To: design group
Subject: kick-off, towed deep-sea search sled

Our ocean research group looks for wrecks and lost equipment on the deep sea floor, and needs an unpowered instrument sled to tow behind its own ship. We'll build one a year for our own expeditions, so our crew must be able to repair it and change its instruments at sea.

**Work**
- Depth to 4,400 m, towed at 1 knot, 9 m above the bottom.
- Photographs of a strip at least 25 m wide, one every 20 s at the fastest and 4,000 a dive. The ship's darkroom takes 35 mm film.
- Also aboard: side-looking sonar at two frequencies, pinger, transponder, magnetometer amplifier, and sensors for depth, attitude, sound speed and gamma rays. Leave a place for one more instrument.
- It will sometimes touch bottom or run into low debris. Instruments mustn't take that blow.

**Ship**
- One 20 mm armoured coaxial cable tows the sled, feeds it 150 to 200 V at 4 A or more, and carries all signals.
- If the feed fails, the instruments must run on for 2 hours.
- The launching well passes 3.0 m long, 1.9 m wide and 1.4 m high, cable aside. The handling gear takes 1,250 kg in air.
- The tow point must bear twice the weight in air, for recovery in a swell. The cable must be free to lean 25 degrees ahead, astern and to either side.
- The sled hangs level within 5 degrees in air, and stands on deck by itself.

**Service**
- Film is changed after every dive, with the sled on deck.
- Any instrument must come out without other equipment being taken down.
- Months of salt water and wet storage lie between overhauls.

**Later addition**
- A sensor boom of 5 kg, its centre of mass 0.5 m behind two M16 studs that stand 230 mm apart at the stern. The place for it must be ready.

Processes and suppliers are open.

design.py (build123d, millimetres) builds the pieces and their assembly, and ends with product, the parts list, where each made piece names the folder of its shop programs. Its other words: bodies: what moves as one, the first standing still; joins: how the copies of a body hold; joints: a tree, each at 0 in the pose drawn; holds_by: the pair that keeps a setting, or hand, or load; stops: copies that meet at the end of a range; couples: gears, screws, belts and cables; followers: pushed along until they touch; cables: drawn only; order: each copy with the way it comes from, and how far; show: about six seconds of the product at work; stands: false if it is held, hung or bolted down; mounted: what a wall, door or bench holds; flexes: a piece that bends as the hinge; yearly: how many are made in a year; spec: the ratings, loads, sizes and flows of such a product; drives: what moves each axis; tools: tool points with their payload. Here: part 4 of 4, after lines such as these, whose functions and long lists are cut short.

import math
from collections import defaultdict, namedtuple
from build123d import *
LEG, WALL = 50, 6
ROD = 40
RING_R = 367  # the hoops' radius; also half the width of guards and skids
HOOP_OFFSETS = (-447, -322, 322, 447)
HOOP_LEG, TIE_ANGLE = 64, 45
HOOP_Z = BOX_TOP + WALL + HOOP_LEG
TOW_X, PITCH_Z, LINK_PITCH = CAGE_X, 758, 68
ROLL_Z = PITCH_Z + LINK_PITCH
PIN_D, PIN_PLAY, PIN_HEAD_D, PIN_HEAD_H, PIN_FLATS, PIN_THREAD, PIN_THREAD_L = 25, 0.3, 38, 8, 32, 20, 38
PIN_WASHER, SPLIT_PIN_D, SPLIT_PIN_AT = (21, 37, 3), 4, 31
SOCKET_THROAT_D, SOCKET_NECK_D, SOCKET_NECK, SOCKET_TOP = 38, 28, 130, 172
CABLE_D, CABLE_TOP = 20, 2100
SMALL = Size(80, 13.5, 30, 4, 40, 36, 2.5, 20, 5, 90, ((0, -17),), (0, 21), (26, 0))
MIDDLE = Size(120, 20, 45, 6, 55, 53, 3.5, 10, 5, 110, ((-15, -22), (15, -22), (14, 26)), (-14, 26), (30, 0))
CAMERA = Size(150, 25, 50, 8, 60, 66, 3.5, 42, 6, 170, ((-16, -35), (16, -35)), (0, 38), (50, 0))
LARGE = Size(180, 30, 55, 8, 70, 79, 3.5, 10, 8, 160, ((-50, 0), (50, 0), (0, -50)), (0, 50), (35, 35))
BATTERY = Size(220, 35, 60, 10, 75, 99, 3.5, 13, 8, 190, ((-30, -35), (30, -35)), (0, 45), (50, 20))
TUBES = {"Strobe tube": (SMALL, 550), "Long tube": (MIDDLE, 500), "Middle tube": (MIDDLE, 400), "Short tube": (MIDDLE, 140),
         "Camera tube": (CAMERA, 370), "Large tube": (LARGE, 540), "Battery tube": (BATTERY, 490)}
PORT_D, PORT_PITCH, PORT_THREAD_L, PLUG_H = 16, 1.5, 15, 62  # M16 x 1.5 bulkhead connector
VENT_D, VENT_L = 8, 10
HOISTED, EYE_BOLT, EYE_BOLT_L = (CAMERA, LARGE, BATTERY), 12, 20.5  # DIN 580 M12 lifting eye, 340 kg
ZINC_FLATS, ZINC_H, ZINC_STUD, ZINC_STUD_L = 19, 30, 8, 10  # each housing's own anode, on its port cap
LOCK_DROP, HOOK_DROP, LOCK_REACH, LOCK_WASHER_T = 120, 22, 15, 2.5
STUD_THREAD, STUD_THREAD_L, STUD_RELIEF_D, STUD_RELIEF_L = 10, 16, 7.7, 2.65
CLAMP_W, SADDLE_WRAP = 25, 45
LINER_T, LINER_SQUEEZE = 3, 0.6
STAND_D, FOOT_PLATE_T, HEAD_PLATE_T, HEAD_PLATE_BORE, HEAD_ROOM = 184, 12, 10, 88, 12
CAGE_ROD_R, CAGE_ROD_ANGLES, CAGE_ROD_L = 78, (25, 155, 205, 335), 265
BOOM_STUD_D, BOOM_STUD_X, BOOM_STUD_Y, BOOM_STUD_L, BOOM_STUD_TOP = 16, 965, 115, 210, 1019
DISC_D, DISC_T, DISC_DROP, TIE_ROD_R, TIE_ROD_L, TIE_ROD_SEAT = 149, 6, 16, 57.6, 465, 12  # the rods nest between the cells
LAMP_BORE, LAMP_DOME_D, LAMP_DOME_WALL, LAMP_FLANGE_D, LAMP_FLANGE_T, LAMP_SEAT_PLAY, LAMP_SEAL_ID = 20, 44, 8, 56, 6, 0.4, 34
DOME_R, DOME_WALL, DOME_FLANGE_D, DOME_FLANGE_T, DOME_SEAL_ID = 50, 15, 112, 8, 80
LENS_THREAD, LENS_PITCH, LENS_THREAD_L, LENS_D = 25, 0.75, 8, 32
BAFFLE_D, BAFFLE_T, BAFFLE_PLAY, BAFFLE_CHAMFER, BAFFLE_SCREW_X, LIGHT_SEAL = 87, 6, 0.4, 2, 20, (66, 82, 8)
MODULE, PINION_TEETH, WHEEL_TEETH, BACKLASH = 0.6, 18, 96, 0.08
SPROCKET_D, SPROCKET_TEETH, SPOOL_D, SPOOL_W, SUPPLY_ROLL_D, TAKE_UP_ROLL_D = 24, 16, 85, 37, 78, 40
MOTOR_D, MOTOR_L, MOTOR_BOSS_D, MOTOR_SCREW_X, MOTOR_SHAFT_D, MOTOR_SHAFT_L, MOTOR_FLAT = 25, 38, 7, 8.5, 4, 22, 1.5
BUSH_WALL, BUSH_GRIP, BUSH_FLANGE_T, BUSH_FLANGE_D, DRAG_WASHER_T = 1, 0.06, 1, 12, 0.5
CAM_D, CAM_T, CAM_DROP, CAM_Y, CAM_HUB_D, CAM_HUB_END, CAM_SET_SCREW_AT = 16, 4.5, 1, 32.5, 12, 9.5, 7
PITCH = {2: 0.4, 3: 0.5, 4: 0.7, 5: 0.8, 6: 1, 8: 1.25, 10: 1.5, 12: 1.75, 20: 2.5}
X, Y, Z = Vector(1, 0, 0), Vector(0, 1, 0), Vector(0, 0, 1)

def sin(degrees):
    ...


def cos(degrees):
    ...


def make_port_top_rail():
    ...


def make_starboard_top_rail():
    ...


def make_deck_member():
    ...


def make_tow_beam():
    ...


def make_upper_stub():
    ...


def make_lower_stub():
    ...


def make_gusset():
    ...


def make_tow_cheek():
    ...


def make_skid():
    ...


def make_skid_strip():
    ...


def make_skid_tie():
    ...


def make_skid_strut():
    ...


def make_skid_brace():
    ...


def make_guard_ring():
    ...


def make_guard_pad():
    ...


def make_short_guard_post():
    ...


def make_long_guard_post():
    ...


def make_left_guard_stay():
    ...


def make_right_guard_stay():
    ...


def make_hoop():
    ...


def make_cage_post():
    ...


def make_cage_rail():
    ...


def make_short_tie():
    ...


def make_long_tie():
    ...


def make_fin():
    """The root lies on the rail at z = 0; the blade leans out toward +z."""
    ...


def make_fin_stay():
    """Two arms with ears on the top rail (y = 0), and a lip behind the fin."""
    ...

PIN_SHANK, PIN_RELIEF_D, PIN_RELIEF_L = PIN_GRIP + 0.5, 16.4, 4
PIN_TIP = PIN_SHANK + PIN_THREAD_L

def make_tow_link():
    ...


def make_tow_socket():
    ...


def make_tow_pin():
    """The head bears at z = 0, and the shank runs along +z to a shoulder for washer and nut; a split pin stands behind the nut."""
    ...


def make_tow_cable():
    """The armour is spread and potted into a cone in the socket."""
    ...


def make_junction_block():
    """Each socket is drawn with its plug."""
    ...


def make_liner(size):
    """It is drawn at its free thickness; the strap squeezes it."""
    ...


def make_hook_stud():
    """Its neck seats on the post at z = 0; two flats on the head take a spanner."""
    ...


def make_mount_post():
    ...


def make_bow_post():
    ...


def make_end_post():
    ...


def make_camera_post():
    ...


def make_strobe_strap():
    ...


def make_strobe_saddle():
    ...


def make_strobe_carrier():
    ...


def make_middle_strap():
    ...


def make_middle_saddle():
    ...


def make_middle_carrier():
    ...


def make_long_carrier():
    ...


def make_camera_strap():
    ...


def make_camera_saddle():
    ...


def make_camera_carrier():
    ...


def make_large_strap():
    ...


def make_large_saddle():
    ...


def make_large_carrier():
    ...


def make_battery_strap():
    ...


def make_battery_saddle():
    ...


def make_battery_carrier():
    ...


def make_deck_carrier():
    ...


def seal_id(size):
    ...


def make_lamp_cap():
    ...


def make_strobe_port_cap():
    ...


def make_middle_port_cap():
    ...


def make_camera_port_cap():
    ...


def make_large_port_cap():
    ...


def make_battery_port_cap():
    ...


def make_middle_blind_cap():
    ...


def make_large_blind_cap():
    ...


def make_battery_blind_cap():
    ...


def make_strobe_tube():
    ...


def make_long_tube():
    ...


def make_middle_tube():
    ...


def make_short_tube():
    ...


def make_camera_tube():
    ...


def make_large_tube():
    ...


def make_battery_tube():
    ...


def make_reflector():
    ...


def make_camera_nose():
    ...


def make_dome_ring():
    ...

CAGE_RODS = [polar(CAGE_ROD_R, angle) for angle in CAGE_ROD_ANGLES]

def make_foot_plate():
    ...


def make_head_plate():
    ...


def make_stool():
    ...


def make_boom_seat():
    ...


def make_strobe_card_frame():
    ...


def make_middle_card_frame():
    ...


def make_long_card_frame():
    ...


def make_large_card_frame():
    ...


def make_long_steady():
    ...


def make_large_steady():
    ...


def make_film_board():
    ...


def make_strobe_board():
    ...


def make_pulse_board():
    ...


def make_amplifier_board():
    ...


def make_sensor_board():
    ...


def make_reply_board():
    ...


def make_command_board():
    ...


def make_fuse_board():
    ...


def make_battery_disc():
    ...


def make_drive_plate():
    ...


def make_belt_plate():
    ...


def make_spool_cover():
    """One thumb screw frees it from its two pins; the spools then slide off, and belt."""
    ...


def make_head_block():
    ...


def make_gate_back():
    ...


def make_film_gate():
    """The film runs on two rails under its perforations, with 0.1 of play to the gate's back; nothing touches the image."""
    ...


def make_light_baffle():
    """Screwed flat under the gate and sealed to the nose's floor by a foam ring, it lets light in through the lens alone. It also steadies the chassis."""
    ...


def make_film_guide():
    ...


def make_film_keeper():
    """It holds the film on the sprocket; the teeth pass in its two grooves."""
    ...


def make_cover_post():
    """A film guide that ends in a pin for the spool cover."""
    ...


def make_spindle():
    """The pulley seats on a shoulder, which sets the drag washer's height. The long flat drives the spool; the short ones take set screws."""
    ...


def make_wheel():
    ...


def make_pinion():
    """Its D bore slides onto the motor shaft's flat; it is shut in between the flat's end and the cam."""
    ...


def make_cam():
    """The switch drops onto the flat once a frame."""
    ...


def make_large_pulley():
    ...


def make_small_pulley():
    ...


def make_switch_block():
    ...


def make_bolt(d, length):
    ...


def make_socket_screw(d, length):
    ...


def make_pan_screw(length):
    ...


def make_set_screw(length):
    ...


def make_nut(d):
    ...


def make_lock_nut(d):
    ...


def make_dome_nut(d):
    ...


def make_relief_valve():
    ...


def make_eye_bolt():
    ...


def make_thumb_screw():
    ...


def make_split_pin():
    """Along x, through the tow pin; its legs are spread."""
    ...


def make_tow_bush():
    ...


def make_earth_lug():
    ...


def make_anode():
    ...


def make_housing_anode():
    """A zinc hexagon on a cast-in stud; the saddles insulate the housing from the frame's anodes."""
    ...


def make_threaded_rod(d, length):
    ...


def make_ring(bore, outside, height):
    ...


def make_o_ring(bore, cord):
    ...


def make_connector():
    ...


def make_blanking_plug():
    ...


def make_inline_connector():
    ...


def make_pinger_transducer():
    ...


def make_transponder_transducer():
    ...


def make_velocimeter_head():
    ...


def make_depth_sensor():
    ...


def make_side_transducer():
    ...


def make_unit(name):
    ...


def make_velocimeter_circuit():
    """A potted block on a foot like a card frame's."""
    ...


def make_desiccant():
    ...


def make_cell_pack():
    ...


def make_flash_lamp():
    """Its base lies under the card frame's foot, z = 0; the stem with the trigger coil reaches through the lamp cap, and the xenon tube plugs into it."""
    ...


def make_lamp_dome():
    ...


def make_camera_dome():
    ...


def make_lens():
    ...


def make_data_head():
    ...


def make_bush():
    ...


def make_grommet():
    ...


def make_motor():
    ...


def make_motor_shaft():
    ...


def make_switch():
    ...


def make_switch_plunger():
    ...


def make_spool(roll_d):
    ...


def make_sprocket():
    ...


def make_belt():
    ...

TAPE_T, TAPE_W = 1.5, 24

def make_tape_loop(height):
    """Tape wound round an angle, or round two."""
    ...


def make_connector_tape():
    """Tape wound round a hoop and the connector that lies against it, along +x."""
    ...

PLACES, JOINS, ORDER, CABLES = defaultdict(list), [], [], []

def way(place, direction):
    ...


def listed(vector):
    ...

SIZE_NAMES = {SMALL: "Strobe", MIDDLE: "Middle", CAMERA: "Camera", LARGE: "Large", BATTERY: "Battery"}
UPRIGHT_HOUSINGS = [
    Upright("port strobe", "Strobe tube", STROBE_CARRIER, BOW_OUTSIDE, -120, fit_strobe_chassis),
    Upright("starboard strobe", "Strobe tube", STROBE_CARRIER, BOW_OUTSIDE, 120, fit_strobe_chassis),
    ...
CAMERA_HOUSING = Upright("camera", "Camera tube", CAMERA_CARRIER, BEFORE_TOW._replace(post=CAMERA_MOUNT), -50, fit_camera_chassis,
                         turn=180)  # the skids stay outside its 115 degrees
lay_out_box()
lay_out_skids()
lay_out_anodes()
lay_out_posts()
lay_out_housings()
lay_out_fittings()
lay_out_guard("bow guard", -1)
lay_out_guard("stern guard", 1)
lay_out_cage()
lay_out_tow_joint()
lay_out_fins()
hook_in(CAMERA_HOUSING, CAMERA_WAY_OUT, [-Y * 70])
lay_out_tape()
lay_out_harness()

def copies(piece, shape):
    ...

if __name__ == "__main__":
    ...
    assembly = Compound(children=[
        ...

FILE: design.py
        *copies("Lower stub", make_lower_stub()),  # Lower stub
        *copies("Upper stub", make_upper_stub()),  # Upper stub
        *copies("Gusset", make_gusset()),  # Gusset
        *copies("Tow beam", make_tow_beam()),  # Tow beam
        *copies("Tow cheek", make_tow_cheek()),  # Tow cheek
        *copies("Deck member", make_deck_member()),  # Deck member
        *copies("Port top rail", make_port_top_rail()),  # Port top rail
        *copies("Starboard top rail", make_starboard_top_rail()),  # Starboard top rail
        *copies("Skid strip", make_skid_strip()),  # Skid strip
        *copies("Skid tie", make_skid_tie()),  # Skid tie
        *copies("Skid strut", make_skid_strut()),  # Skid strut
        *copies("Skid brace", make_skid_brace()),  # Skid brace
        *copies("Skid", make_skid()),  # Skid
        *copies("Bow post", make_bow_post()),  # Bow post
        *copies("Hook stud", make_hook_stud()),  # Hook stud
        *copies("Mount post", make_mount_post()),  # Mount post
        *copies("End post", make_end_post()),  # End post
        *copies("Camera post", make_camera_post()),  # Camera post
        *copies("Strobe port cap", make_strobe_port_cap()),  # Strobe port cap
        *copies("Strobe card frame", make_strobe_card_frame()),  # Strobe card frame
        *copies("Strobe board", make_strobe_board()),  # Strobe board
        *copies("Strobe tube", make_strobe_tube()),  # Strobe tube
        *copies("Lamp cap", make_lamp_cap()),  # Lamp cap
        *copies("Reflector", make_reflector()),  # Reflector
        *copies("Strobe saddle", make_strobe_saddle()),  # Strobe saddle
        *copies("Strobe carrier", make_strobe_carrier()),  # Strobe carrier
        *copies("Strobe strap", make_strobe_strap()),  # Strobe strap
        *copies("Large port cap", make_large_port_cap()),  # Large port cap
        *copies("Large card frame", make_large_card_frame()),  # Large card frame
        *copies("Fuse board", make_fuse_board()),  # Fuse board
        *copies("Large steady", make_large_steady()),  # Large steady
        *copies("Large tube", make_large_tube()),  # Large tube
        *copies("Large blind cap", make_large_blind_cap()),  # Large blind cap
        *copies("Large saddle", make_large_saddle()),  # Large saddle
        *copies("Large carrier", make_large_carrier()),  # Large carrier
        *copies("Large strap", make_large_strap()),  # Large strap
        *copies("Middle port cap", make_middle_port_cap()),  # Middle port cap
        *copies("Middle card frame", make_middle_card_frame()),  # Middle card frame
        *copies("Amplifier board", make_amplifier_board()),  # Amplifier board
        *copies("Sensor board", make_sensor_board()),  # Sensor board
        *copies("Reply board", make_reply_board()),  # Reply board
        *copies("Middle tube", make_middle_tube()),  # Middle tube
        *copies("Middle blind cap", make_middle_blind_cap()),  # Middle blind cap
        *copies("Middle saddle", make_middle_saddle()),  # Middle saddle
        *copies("Middle carrier", make_middle_carrier()),  # Middle carrier
        *copies("Long carrier", make_long_carrier()),  # Long carrier
        *copies("Middle strap", make_middle_strap()),  # Middle strap
        *copies("Command board", make_command_board()),  # Command board
        *copies("Long tube", make_long_tube()),  # Long tube
        *copies("Battery port cap", make_battery_port_cap()),  # Battery port cap
        *copies("Battery disc", make_battery_disc()),  # Battery disc
        *copies("Battery tube", make_battery_tube()),  # Battery tube
        *copies("Battery blind cap", make_battery_blind_cap()),  # Battery blind cap
        *copies("Battery saddle", make_battery_saddle()),  # Battery saddle
        *copies("Battery carrier", make_battery_carrier()),  # Battery carrier
        *copies("Battery strap", make_battery_strap()),  # Battery strap
        *copies("Pulse board", make_pulse_board()),  # Pulse board
        *copies("Long card frame", make_long_card_frame()),  # Long card frame
        *copies("Long steady", make_long_steady()),  # Long steady
        *copies("Deck carrier", make_deck_carrier()),  # Deck carrier
        *copies("Stool", make_stool()),  # Stool
        *copies("Foot plate", make_foot_plate()),  # Foot plate
        *copies("Short tube", make_short_tube()),  # Short tube
        *copies("Head plate", make_head_plate()),  # Head plate
        *copies("Boom seat", make_boom_seat()),  # Boom seat
        *copies("Guard ring", make_guard_ring()),  # Guard ring
        *copies("Short guard post", make_short_guard_post()),  # Short guard post
        *copies("Long guard post", make_long_guard_post()),  # Long guard post
        *copies("Left guard stay", make_left_guard_stay()),  # Left guard stay
        *copies("Right guard stay", make_right_guard_stay()),  # Right guard stay
        *copies("Guard pad", make_guard_pad()),  # Guard pad
        *copies("Hoop", make_hoop()),  # Hoop
        *copies("Short tie", make_short_tie()),  # Short tie
        *copies("Long tie", make_long_tie()),  # Long tie
        *copies("Cage post", make_cage_post()),  # Cage post
        *copies("Cage rail", make_cage_rail()),  # Cage rail
        *copies("Tow link", make_tow_link()),  # Tow link
        *copies("Tow pin", make_tow_pin()),  # Tow pin
        *copies("Tow socket", make_tow_socket()),  # Tow socket
        *copies("Fin stay", make_fin_stay()),  # Fin stay
        *copies("Fin", make_fin()),  # Fin
        *copies("Camera port cap", make_camera_port_cap()),  # Camera port cap
        *copies("Head block", make_head_block()),  # Head block
        *copies("Drive plate", make_drive_plate()),  # Drive plate
        *copies("Film gate", make_film_gate()),  # Film gate
        *copies("Gate back", make_gate_back()),  # Gate back
        *copies("Film guide", make_film_guide()),  # Film guide
        *copies("Film board", make_film_board()),  # Film board
        *copies("Belt plate", make_belt_plate()),  # Belt plate
        *copies("Spool cover", make_spool_cover()),  # Spool cover
        *copies("Cover post", make_cover_post()),  # Cover post
        *copies("Film keeper", make_film_keeper()),  # Film keeper
        *copies("Light baffle", make_light_baffle()),  # Light baffle
        *copies("Spindle", make_spindle()),  # Spindle
        *copies("Pinion", make_pinion()),  # Pinion
        *copies("Wheel", make_wheel()),  # Wheel
        *copies("Large pulley", make_large_pulley()),  # Large pulley
        *copies("Small pulley", make_small_pulley()),  # Small pulley
        *copies("Cam", make_cam()),  # Cam
        *copies("Switch block", make_switch_block()),  # Switch block
        *copies("Camera tube", make_camera_tube()),  # Camera tube
        *copies("Camera nose", make_camera_nose()),  # Camera nose
        *copies("Dome ring", make_dome_ring()),  # Dome ring
        *copies("Camera saddle", make_camera_saddle()),  # Camera saddle
        *copies("Camera carrier", make_camera_carrier()),  # Camera carrier
        *copies("Camera strap", make_camera_strap()),  # Camera strap
        *copies("Strobe O-ring", make_o_ring(seal_id(SMALL), SMALL.cord)),  # Strobe O-ring
        *copies("Flash charger", make_unit("Flash charger")),  # Flash charger
        *copies("Flash capacitor", make_unit("Flash capacitor")),  # Flash capacitor
        *copies("Desiccant", make_desiccant()),  # Desiccant
        *copies("Flash lamp", make_flash_lamp()),  # Flash lamp
        *copies("Lamp dome", make_lamp_dome()),  # Lamp dome
        *copies("Lamp O-ring", make_o_ring(LAMP_SEAL_ID, SMALL.cord)),  # Lamp O-ring
        *copies("Vent plug", make_bolt(VENT_D, VENT_L)),  # Vent plug
        *copies("Connector", make_connector()),  # Connector
        *copies("Blanking plug", make_blanking_plug()),  # Blanking plug
        *copies("Lifting eye", make_eye_bolt()),  # Lifting eye
        *copies("Inline connector", make_inline_connector()),  # Inline connector
        *copies("Strobe liner", make_liner(SMALL)),  # Strobe liner
        *copies("Middle liner", make_liner(MIDDLE)),  # Middle liner
        *copies("Camera liner", make_liner(CAMERA)),  # Camera liner
        *copies("Large liner", make_liner(LARGE)),  # Large liner
        *copies("Battery liner", make_liner(BATTERY)),  # Battery liner
        *copies("Spring washer", make_ring(12.2, 21.1, LOCK_WASHER_T)),  # Spring washer
        *copies("Large O-ring", make_o_ring(seal_id(LARGE), LARGE.cord)),  # Large O-ring
        *copies("Charging converter", make_unit("Charging converter")),  # Charging converter
        *copies("Middle O-ring", make_o_ring(seal_id(MIDDLE), MIDDLE.cord)),  # Middle O-ring
        *copies("Tilt sensor", make_unit("Tilt sensor")),  # Tilt sensor
        *copies("Interval timer", make_unit("Interval timer")),  # Interval timer
        *copies("Battery O-ring", make_o_ring(seal_id(BATTERY), BATTERY.cord)),  # Battery O-ring
        *copies("Battery fuse", make_unit("Battery fuse")),  # Battery fuse
        *copies("Tie rod", make_threaded_rod(6, TIE_ROD_L)),  # Tie rod
        *copies("Cell pack", make_cell_pack()),  # Cell pack
        *copies("Relief valve", make_relief_valve()),  # Relief valve
        *copies("Line transformer", make_unit("Line transformer")),  # Line transformer
        *copies("Carrier transformer", make_unit("Carrier transformer")),  # Carrier transformer
        *copies("Transformer", make_unit("Transformer")),  # Transformer
        *copies("Pinger transducer", make_pinger_transducer()),  # Pinger transducer
        *copies("Scintillation counter", make_unit("Scintillation counter")),  # Scintillation counter
        *copies("Transponder transducer", make_transponder_transducer()),  # Transponder transducer
        *copies("Magnetometer amplifier", make_unit("Magnetometer amplifier")),  # Magnetometer amplifier
        *copies("Cage rod", make_threaded_rod(10, CAGE_ROD_L)),  # Cage rod
        *copies("Velocimeter circuit", make_velocimeter_circuit()),  # Velocimeter circuit
        *copies("Velocimeter head", make_velocimeter_head()),  # Velocimeter head
        *copies("Low sonar transducer", make_side_transducer()),  # Low sonar transducer
        *copies("High sonar transducer", make_side_transducer()),  # High sonar transducer
        *copies("Junction block", make_junction_block()),  # Junction block
        *copies("Earth lug", make_earth_lug()),  # Earth lug
        *copies("Anode", make_anode()),  # Anode
        *copies("Housing anode", make_housing_anode()),  # Housing anode
        *copies("Boom stud", make_threaded_rod(BOOM_STUD_D, BOOM_STUD_L)),  # Boom stud
        *copies("Depth sensor", make_depth_sensor()),  # Depth sensor
        *copies("Tow cable", make_tow_cable()),  # Tow cable
        *copies("Tow bush", make_tow_bush()),  # Tow bush
        *copies("Pin washer", make_ring(*PIN_WASHER)),  # Pin washer
        *copies("Split pin", make_split_pin()),  # Split pin
        *copies("Camera O-ring", make_o_ring(seal_id(CAMERA), CAMERA.cord)),  # Camera O-ring
        *copies("Spindle bush", make_bush()),  # Spindle bush
        *copies("Data head", make_data_head()),  # Data head
        *copies("Thumb screw", make_thumb_screw()),  # Thumb screw
        *copies("Light seal", make_ring(*LIGHT_SEAL)),  # Light seal
        *copies("Grommet", make_grommet()),  # Grommet
        *copies("Film motor", make_motor()),  # Film motor
        *copies("Motor shaft", make_motor_shaft()),  # Motor shaft
        *copies("Sprocket", make_sprocket()),  # Sprocket
        *copies("Take-up spool", make_spool(TAKE_UP_ROLL_D)),  # Take-up spool
        *copies("Supply spool", make_spool(SUPPLY_ROLL_D)),  # Supply spool
        *copies("Drag washer", make_ring(6.4, 12, DRAG_WASHER_T)),  # Drag washer
        *copies("Belt", make_belt()),  # Belt
        *copies("Frame switch", make_switch()),  # Frame switch
        *copies("Switch plunger", make_switch_plunger()),  # Switch plunger
        *copies("Lens", make_lens()),  # Lens
        *copies("Dome O-ring", make_o_ring(DOME_SEAL_ID, CAMERA.cord)),  # Dome O-ring
        *copies("Camera dome", make_camera_dome()),  # Camera dome
        *copies("Tape wrap", make_ring(ROD + 0.05, ROD + 2 * TAPE_T, TAPE_W)),  # Tape wrap
        *copies("Upright tape", make_tape_loop(LEG)),  # Upright tape
        *copies("Rail tape", make_tape_loop(2 * LEG)),  # Rail tape
        *copies("Connector tape", make_connector_tape()),  # Connector tape
        *copies("Bolt M10x110", make_bolt(10, 110)),  # Bolt M10x110
        *copies("Bolt M10x160", make_bolt(10, 160)),  # Bolt M10x160
        *copies("Bolt M10x170", make_bolt(10, 170)),  # Bolt M10x170
        *copies("Bolt M10x190", make_bolt(10, 190)),  # Bolt M10x190
        *copies("Bolt M10x25", make_bolt(10, 25)),  # Bolt M10x25
        *copies("Bolt M10x30", make_bolt(10, 30)),  # Bolt M10x30
        *copies("Bolt M10x90", make_bolt(10, 90)),  # Bolt M10x90
        *copies("Bolt M10x95", make_bolt(10, 95)),  # Bolt M10x95
        *copies("Bolt M12x120", make_bolt(12, 120)),  # Bolt M12x120
        *copies("Bolt M12x20", make_bolt(12, 20)),  # Bolt M12x20
        *copies("Bolt M12x30", make_bolt(12, 30)),  # Bolt M12x30
        *copies("Bolt M12x35", make_bolt(12, 35)),  # Bolt M12x35
        *copies("Bolt M12x50", make_bolt(12, 50)),  # Bolt M12x50
        *copies("Bolt M12x55", make_bolt(12, 55)),  # Bolt M12x55
        *copies("Bolt M12x60", make_bolt(12, 60)),  # Bolt M12x60
        *copies("Bolt M12x95", make_bolt(12, 95)),  # Bolt M12x95
        *copies("Dome nut M16", make_dome_nut(16)),  # Dome nut M16
        *copies("Lock nut M10", make_lock_nut(10)),  # Lock nut M10
        *copies("Lock nut M12", make_lock_nut(12)),  # Lock nut M12
        *copies("Lock nut M20", make_lock_nut(20)),  # Lock nut M20
        *copies("Lock nut M6", make_lock_nut(6)),  # Lock nut M6
        *copies("Nut M10", make_nut(10)),  # Nut M10
        *copies("Nut M16", make_nut(16)),  # Nut M16
        *copies("Nut M6", make_nut(6)),  # Nut M6
        *copies("Pan screw M3x10", make_pan_screw(10)),  # Pan screw M3x10
        *copies("Pan screw M3x12", make_pan_screw(12)),  # Pan screw M3x12
        *copies("Pan screw M3x5", make_pan_screw(5)),  # Pan screw M3x5
        *copies("Pan screw M3x8", make_pan_screw(8)),  # Pan screw M3x8
        *copies("Screw M10x75", make_socket_screw(10, 75)),  # Screw M10x75
        *copies("Screw M2x18", make_socket_screw(2, 18)),  # Screw M2x18
        *copies("Screw M4x10", make_socket_screw(4, 10)),  # Screw M4x10
        *copies("Screw M4x40", make_socket_screw(4, 40)),  # Screw M4x40
        *copies("Screw M5x20", make_socket_screw(5, 20)),  # Screw M5x20
        *copies("Screw M6x12", make_socket_screw(6, 12)),  # Screw M6x12
        *copies("Screw M6x35", make_socket_screw(6, 35)),  # Screw M6x35
        *copies("Screw M6x55", make_socket_screw(6, 55)),  # Screw M6x55
        *copies("Screw M8x150", make_socket_screw(8, 150)),  # Screw M8x150
        *copies("Screw M8x20", make_socket_screw(8, 20)),  # Screw M8x20
        *copies("Screw M8x60", make_socket_screw(8, 60)),  # Screw M8x60
        *copies("Screw M8x70", make_socket_screw(8, 70)),  # Screw M8x70
        *copies("Set screw M3x4", make_set_screw(4)),  # Set screw M3x4
    ])

# ================================================================ product
ALUMINIUM, SHEET_ALUMINIUM, STAINLESS, ACETAL, BRASS = "aluminium 6061-T6", "aluminium 5052-H32", "stainless steel 316", "acetal (POM)", "brass C360"
FRAME_PAINT = "#dcdcd8 paint"
SIZED = list(SIZE_NAMES.values())
MADE = [
    (ALUMINIUM, FRAME_PAINT, ["Port lower rail", "Starboard lower rail", "Port top rail", "Starboard top rail", "Upright", "Corner upright",
                              "Cross member", "Deck member", "Side channel", "Tow beam", "Tow cheek", "Diagonal", "Upper stub", "Lower stub",
                              "Shelf", "Gusset", "Skid", "Skid strip", "Skid tie", "Skid strut", "Skid brace", "Guard ring", "Guard pad",
                              "Short guard post", "Long guard post", "Left guard stay", "Right guard stay", "Hoop", "Cage post", "Cage rail",
                              "Short tie", "Long tie", "Mount post", "End post", "Bow post", "Camera post", "Stool", "Foot plate", "Head plate",
                              "Boom seat", *[f"{size} carrier" for size in (*SIZED, "Long", "Deck")]]),
    (SHEET_ALUMINIUM, "#94979a paint", ["Fin"]),
    (SHEET_ALUMINIUM, FRAME_PAINT, ["Fin stay"]),
    (STAINLESS, "white paint", ["Reflector"]),
    (SHEET_ALUMINIUM, "aluminium", ["Strobe card frame", "Middle card frame", "Long card frame", "Large card frame"]),
    (STAINLESS, "stainless steel", ["Tow link", "Tow socket", "Tow pin", "Hook stud", "Lamp cap", "Camera nose", "Middle blind cap", "Large blind cap",
                                    "Battery blind cap", "Film guide", "Film keeper", "Cover post", "Spindle",
                                    *[tube for tube in TUBES if tube not in ("Short tube", "Battery tube")],
                                    *[f"{size} {piece}" for size in SIZED for piece in ("port cap", "strap")]]),
    (STAINLESS, "black paint", ["Short tube", "Battery tube"]),
    (ACETAL, "black plastic", ["Light baffle", *[f"{size} saddle" for size in SIZED]]),
    (ACETAL, "white plastic", ["Battery disc", "Long steady", "Large steady", "Switch block", "Dome ring"]),
    (ALUMINIUM, "black anodised aluminium", ["Drive plate", "Belt plate", "Spool cover", "Head block", "Film gate", "Gate back"]),
    (BRASS, "brass", ["Wheel", "Pinion", "Cam", "Large pulley", "Small pulley"]),
    ("FR4", "green plastic", ["Film board", "Strobe board", "Pulse board", "Amplifier board", "Sensor board", "Reply board", "Command board", "Fuse board"]),
]


def male(d, pitch, length):
    return [{"male": True, "d": d, "pitch": pitch, "from": [0, 0, 0], "to": [0, 0, -length]}]


def bought(name, material, finish, grams=None, **more):
    return {"bought": name, "material": material, "finish": finish, **({"grams": grams} if grams else {}), **more}


def stainless(name, **more):
    return bought(name, STAINLESS, "stainless steel", **more)


PORT_THREAD = male(PORT_D, PORT_PITCH, PORT_THREAD_L)
STANDARDS = {"Bolt": "ISO4017", "Screw": "ISO4762", "Pan screw": "ISO7045", "Set screw": "ISO4026", "Nut": "ISO4032", "Lock nut": "ISO7040", "Dome nut": "DIN1587"}
MOTOR, SWITCH = "geared DC motor 25 mm, 6 V 2 W, 30 rpm, 0.12 N m, shaft 4 x 22", "subminiature microswitch 5 A, pin plunger"
PIECES = {name: {"folder": name.lower().replace(" ", "_"), "material": material, "finish": finish} for material, finish, names in MADE for name in names}
PIECES["Tow pin"]["threads"] = [{"male": True, "d": PIN_THREAD, "pitch": PITCH[PIN_THREAD], "from": [0, 0, PIN_SHANK + PIN_RELIEF_L], "to": [0, 0, PIN_TIP]}]
PIECES["Hook stud"]["threads"] = [{"male": True, "d": STUD_THREAD, "pitch": PITCH[STUD_THREAD], "from": [0, 0, -STUD_RELIEF_L], "to": [0, 0, -STUD_THREAD_L]}]
PIECES["Foot plate"]["threads"] = [{"male": False, "d": 10, "pitch": PITCH[10], "from": [*at, FOOT_PLATE_T], "to": [*at, 0]} for at in CAGE_RODS]
PIECES |= {name: stainless(f"{STANDARDS[kind]} {size}") for name in PLACES for kind, _, size in [name.rpartition(" ")] if kind in STANDARDS}
PIECES |= {f"{name} O-ring": bought(f"ORING {seal_id(size):g}x{size.cord}", "rubber NBR", "black rubber") for size, name in SIZE_NAMES.items()}
PIECES |= {f"{name} liner": bought(f"ribbed rubber clamp lining {CLAMP_W} x {LINER_T}, cut to length", "rubber EPDM", "black rubber") for name in SIZED}
PIECES |= {
    "Lamp O-ring": bought(f"ORING {LAMP_SEAL_ID}x{SMALL.cord}", "rubber NBR", "black rubber"),
    "Light seal": bought("self-adhesive black foam ring 66 x 82 x 8", "foam", "black rubber"),
    "Lifting eye": stainless("lifting eye bolt DIN 580 M12, 340 kg", threads=male(EYE_BOLT, PITCH[EYE_BOLT], EYE_BOLT_L)),
    "Thumb screw": stainless("knurled thumb screw DIN 464 M3 x 10", threads=male(3, PITCH[3], 10)),
    "Pin washer": stainless(f"ISO7089 M{PIN_THREAD}"),
    "Split pin": stainless("split pin ISO 1234 4 x 32", set=True),
    "Tow bush": bought("flanged fabric composite marine bush 25 x 28 x 12, water-lubricated, 100 MPa", "phenolic laminate", "dark grey plastic"),
    "Anode": bought("bolt-on zinc hull anode 1 kg", "zinc", "zinc steel"),
    "Housing anode": bought("hexagonal zinc anode 19 x 30 on a cast-in stainless stud M8 x 10", "zinc", "zinc steel", threads=male(ZINC_STUD, PITCH[ZINC_STUD], ZINC_STUD_L)),
    "Earth lug": bought("two-way earth lug M6 for 6 mm2, tinned", "copper", "zinc steel"),
    "Blanking plug": stainless("hexagon blanking plug M16 x 1.5 with captive O-ring, 70 MPa", threads=PORT_THREAD),
    "Inline connector": stainless("inline connector with sealing cap, 2 poles, 70 MPa", grams=450),
    "Dome O-ring": bought(f"ORING {DOME_SEAL_ID}x{CAMERA.cord}", "rubber NBR", "black rubber"),
    "Spring washer": stainless("spring lock washer DIN 127 B, 12.2 x 21.1 x 2.5"),
    "Boom stud": stainless(f"ROD M{BOOM_STUD_D}x{BOOM_STUD_L}"),
    "Cage rod": stainless(f"ROD M10x{CAGE_ROD_L}"),
    "Tie rod": stainless(f"ROD M6x{TIE_ROD_L}"),
    "Drag washer": bought("wave spring washer 6.4 x 12 x 0.15, free height 1.0, 3 N at 0.5", "stainless spring steel 301", "stainless steel", 0.1),
    "Grommet": bought("grommet 6 x 9 for 4 mm sheet", "rubber NBR", "black rubber"),
    "Relief valve": stainless("relief valve M8 with O-ring, opens outward at 1 bar, 70 MPa", threads=male(VENT_D, PITCH[VENT_D], VENT_L)),
    "Vent plug": stainless("hexagon sealing plug M8 with captive O-ring, 70 MPa", threads=male(VENT_D, PITCH[VENT_D], VENT_L)),
    "Connector": bought("bulkhead connector M16 x 1.5 with O-ring and keyed moulded plug, 4 poles, 15 A, 70 MPa", STAINLESS, "black rubber", 110, threads=PORT_THREAD),
    "Tow cable": bought("double-armoured coaxial tow cable 20 mm, end potted", "steel wire rope", "zinc steel", 1700),
    "Junction block": bought("oil-filled junction block with line coupler, fuses and 17 keyed sockets with their plugs, 70 MPa", "PVC", "white plastic", 3300),
    "Pinger transducer": bought("pinger transducer 12 kHz, M16 stem with O-ring", STAINLESS, "white plastic", 2600, threads=PORT_THREAD),
    "Transponder transducer": bought("transponder ring transducer 12 to 17 kHz, M16 stem with O-ring", STAINLESS, "white plastic", 2800, threads=PORT_THREAD),
    "Velocimeter head": stainless("sound velocity sensor head, M16 stem with O-ring", threads=PORT_THREAD),
    "Depth sensor": stainless("pressure sensor 0 to 70 MPa, 28 V, 0 to 5 V out, M12 stud, with moulded lead", grams=900, threads=male(12, PITCH[12], 22)),
    "Low sonar transducer": bought("side-scan transducer 33 to 36 kHz, 500 W pulses, with moulded lead", STAINLESS, "black rubber", 2700),
    "High sonar transducer": bought("side-scan transducer 225 kHz, with moulded lead", STAINLESS, "black rubber", 2400),
    "Transformer": bought("potted pulse transformer, 28 V primary, 20 VA", "PBT-GF30", "dark grey plastic", 150),
    "Line transformer": bought("potted matching transformer, 28 V primary, 500 W pulses", "PBT-GF30", "dark grey plastic", 1500),
    "Carrier transformer": bought("potted carrier transformer 150 to 50 ohm, 5 to 300 kHz, with blocking capacitors", "PBT-GF30", "dark grey plastic", 500),
    "Charging converter": bought("isolated DC UPS 150-200 V to 28 V, 6 A, with NiCd charge control 2 A, thermistor input and input fuse", ALUMINIUM, "aluminium", 800),
    "Tilt sensor": bought("two-axis tilt sensor with fluxgate compass, 28 V, one output 0 to 5 V that gives the three in turn", ALUMINIUM, "black plastic", 130),
    "Interval timer": bought("interval timer module 28 V, a contact of 0.5 s every 15 to 60 s", "PBT-GF30", "black plastic", 60),
    "Scintillation counter": bought("sodium iodide scintillation counter module, 28 V, rate output 0 to 5 V", ALUMINIUM, "aluminium", 180),
    "Velocimeter circuit": bought("potted sing-around oscillator module, 28 V, 0 to 5 V out", "PBT-GF30", "black plastic", 160),
    "Magnetometer amplifier": bought("proton magnetometer preamplifier module, 28 V, 0 to 5 V out", ALUMINIUM, "aluminium", 70),
    "Battery fuse": bought("screw-down ignition-protected sealed fuse 10 A, 58 V", "PBT-GF30", "black plastic", 15),
    "Flash charger": bought("potted isolated capacitor charger 28 V to 450 V, 20 W, regulated", "PBT-GF30", "dark grey plastic", 90),
    "Flash capacitor": bought("photoflash capacitor 2000 uF 450 V with bleed resistor", ALUMINIUM, "aluminium", 280),
    "Flash lamp": bought("plug-in xenon flash tube 200 J on a flanged socket with trigger coil and thyristor, 12 V trigger input", "glass", "clear", 40),
    "Lamp dome": bought("flanged borosilicate glass lamp dome 44 mm, 93 MPa", "glass", "clear"),
    "Camera dome": bought("flanged optical glass dome port 100 mm, 70 MPa", "glass", "clear"),
    "Lens": bought("wide-angle lens 115 degrees on a 13.5 mm image, M25 x 0.75", ALUMINIUM, "black plastic", 130, threads=male(LENS_THREAD, LENS_PITCH, LENS_THREAD_L)),
    "Cell pack": bought("sealed nickel-cadmium battery pack, 8 cells, 9.6 V 20 Ah, with thermistor and 60 C thermal cut-out", "mild steel S235", "blue plastic", 5800),
    "Desiccant": bought("silica gel desiccant pack 10 g", "fabric", "white plastic", 10),
    "Spindle bush": bought("flanged polymer plain bush 6 x 8 x 5", "PA6-GF30", "dark grey plastic"),
    "Data head": bought("LED film data head with clock and frame counter, 6.5 V", "PBT-GF30", "black plastic", 2),

    "Film motor": bought(MOTOR, "mild steel S235", "zinc steel", 80, threads=[
        {"male": False, "d": 3, "pitch": PITCH[3], "from": [k * MOTOR_SCREW_X, 0, 0], "to": [k * MOTOR_SCREW_X, 0, -5]} for k in (-1, 1)]),
    "Motor shaft": bought(MOTOR, "steel C45", "steel", 3),
    "Frame switch": bought(SWITCH, "PBT-GF30", "black plastic", 2),
    "Switch plunger": bought(SWITCH, ACETAL, "red plastic"),
    "Sprocket": bought("35 mm film sprocket, 16 teeth", ALUMINIUM, "aluminium"),
    "Supply spool": bought("35 mm spool, core 25, with thin-base film, feeding", "PET", "black plastic", 300),
    "Take-up spool": bought("35 mm spool, core 25, with thin-base film, winding", "PET", "black plastic", 110),
    "Belt": bought("coiled spring-wire slip belt 2.5 mm for film take-ups, 270 long, stretched to 294", "stainless spring steel 301", "stainless steel", 4),
    **{name: bought("adhesive rubber tape", "rubber EPDM", "black rubber") for name in ("Tape wrap", "Upright tape", "Rail tape", "Connector tape")},
}

MOVING = {
    "cable": ["Tow cable-1"],
    "socket": ["Tow socket-1", "Tow bush-3", "Tow bush-4", "Tow pin-1", "Pin washer-1", "Lock nut M20-1", "Split pin-1"],
    "link": ["Tow link-1", *[f"Tow bush-{k}" for k in range(5, 9)]],
    "film motor shaft": ["Motor shaft-1", "Pinion-1", "Cam-1", "Set screw M3x4-5"],
    "sprocket": ["Spindle-1", "Sprocket-1", "Wheel-1", "Large pulley-1", "Set screw M3x4-1", "Set screw M3x4-2"],
    "take-up": ["Spindle-2", "Take-up spool-1", "Small pulley-1", "Set screw M3x4-3"],
    "supply": ["Spindle-3", "Supply spool-1", "Small pulley-2", "Set screw M3x4-4"],
    "plunger": ["Switch plunger-1"],
}
EVERY_COPY = [f"{piece}-{k + 1}" for piece, places in PLACES.items() for k in range(len(places))]


def swing(across, up):
    """How far the tow cable leans from plumb until it meets a rod that lies so far from the pin."""
    return round(math.degrees(math.atan2(across, up) - math.asin((ROD + CABLE_D) / 2 / math.hypot(across, up))), 1)


PITCH_RANGE = swing(HOOP_OFFSETS[2], HOOP_Z + RING_R - PITCH_Z)
ROLL_RANGE = swing(RING_R * cos(TIE_ANGLE), HOOP_Z + RING_R * sin(TIE_ANGLE) - ROLL_Z)


def camera_hinge(name, body, piece, number=1, **more):
    """A positive turn of the sprocket draws film off the supply spool."""
    place = PLACES[piece][number - 1]
    return {"name": name, "type": "hinge", "on": "sled", "moves": body, "at": listed(place.position), "axis": listed(way(place, Z)), **more}


product = {
    "name": "Towed deep-sea search sled",
    "yearly": 1,
    "pieces": PIECES,
    "bodies": {**MOVING, "sled": [name for name in EVERY_COPY if not any(name in names for names in MOVING.values())]},
    "joins": JOINS,
    "joints": [
        {"name": "yaw", "type": "hinge", "on": "cable", "moves": "socket", "at": [TOW_X, 0, ROLL_Z + SOCKET_TOP], "axis": [0, 0, 1], "flexes": "Tow cable-1"},
        {"name": "roll", "type": "hinge", "on": "socket", "moves": "link", "at": [TOW_X, 0, ROLL_Z], "axis": [1, 0, 0],
         "range": [-ROLL_RANGE, ROLL_RANGE], "holds_by": "load"},
        {"name": "pitch", "type": "hinge", "on": "link", "moves": "sled", "at": [TOW_X, 0, PITCH_Z], "axis": [0, 1, 0],
         "range": [-PITCH_RANGE, PITCH_RANGE], "holds_by": "load"},
        camera_hinge("film advance", "sprocket", "Spindle", 1),
        camera_hinge("film motor", "film motor shaft", "Motor shaft"),
        camera_hinge("take-up", "take-up", "Spindle", 2),
        camera_hinge("supply", "supply", "Spindle", 3, holds_by=["Drag washer-1", "Small pulley-2"]),
        {"name": "frame switch", "type": "slide", "on": "sled", "moves": "plunger", "at": listed(PLACES["Switch plunger"][0].position),
         "axis": [0, 0, 1], "range": [0, CAM_DROP + 0.2]},
    ],
    "stops": [{"joint": "pitch", "at": PITCH_RANGE, "between": ["Tow cable-1", "Hoop-2"]},
              {"joint": "pitch", "at": -PITCH_RANGE, "between": ["Tow cable-1", "Hoop-3"]},
              {"joint": "roll", "at": ROLL_RANGE, "between": ["Tow cable-1", "Long tie-2"]},
              {"joint": "roll", "at": -ROLL_RANGE, "between": ["Tow cable-1", "Long tie-1"]}],
    "couples": [{"follows": "film motor", "drive": "film advance", "ratio": -WHEEL_TEETH / PINION_TEETH, "between": ["Pinion-1", "Wheel-1"]},
                {"follows": "take-up", "drive": "film advance", "between": ["Small pulley-1", "Large pulley-1"], "belt": "Belt-1"}],
    "followers": [{"joint": "frame switch", "between": ["Switch plunger-1", "Cam-1"], "toward": -1}],
    "drives": [{"joint": "film advance", "by": ["Film motor-1", "Motor shaft-1"], "rated": 0.53, "peak": 1.33, "speed": 33.75}],
    "tools": [{"on": "Lens-1", "at": listed(PLACES["Camera dome"][0].position), "payload_kg": 0}],
    "cables": CABLES,
    "order": ORDER,
    "show": [{"move": {"pitch": -18, "yaw": 20}, "seconds": 1.2},
             {"move": {"pitch": 18, "roll": 10, "yaw": -20}, "seconds": 1.6},
             {"move": {"pitch": 0, "roll": -10, "yaw": 0}, "seconds": 1},
             {"move": {"roll": 0}, "seconds": 0.6},
             {"light": True, "seconds": 0.4},
             {"move": {"film advance": 67.5, "supply": -21}, "seconds": 2, "steady": True}],
    "stands": False,  # at work it hangs from the ship's winch; on deck it stands on its skids
    "mounted": ["Tow cable-1"],
    "spec": {"grams": 1135000, "volts": 28},
}
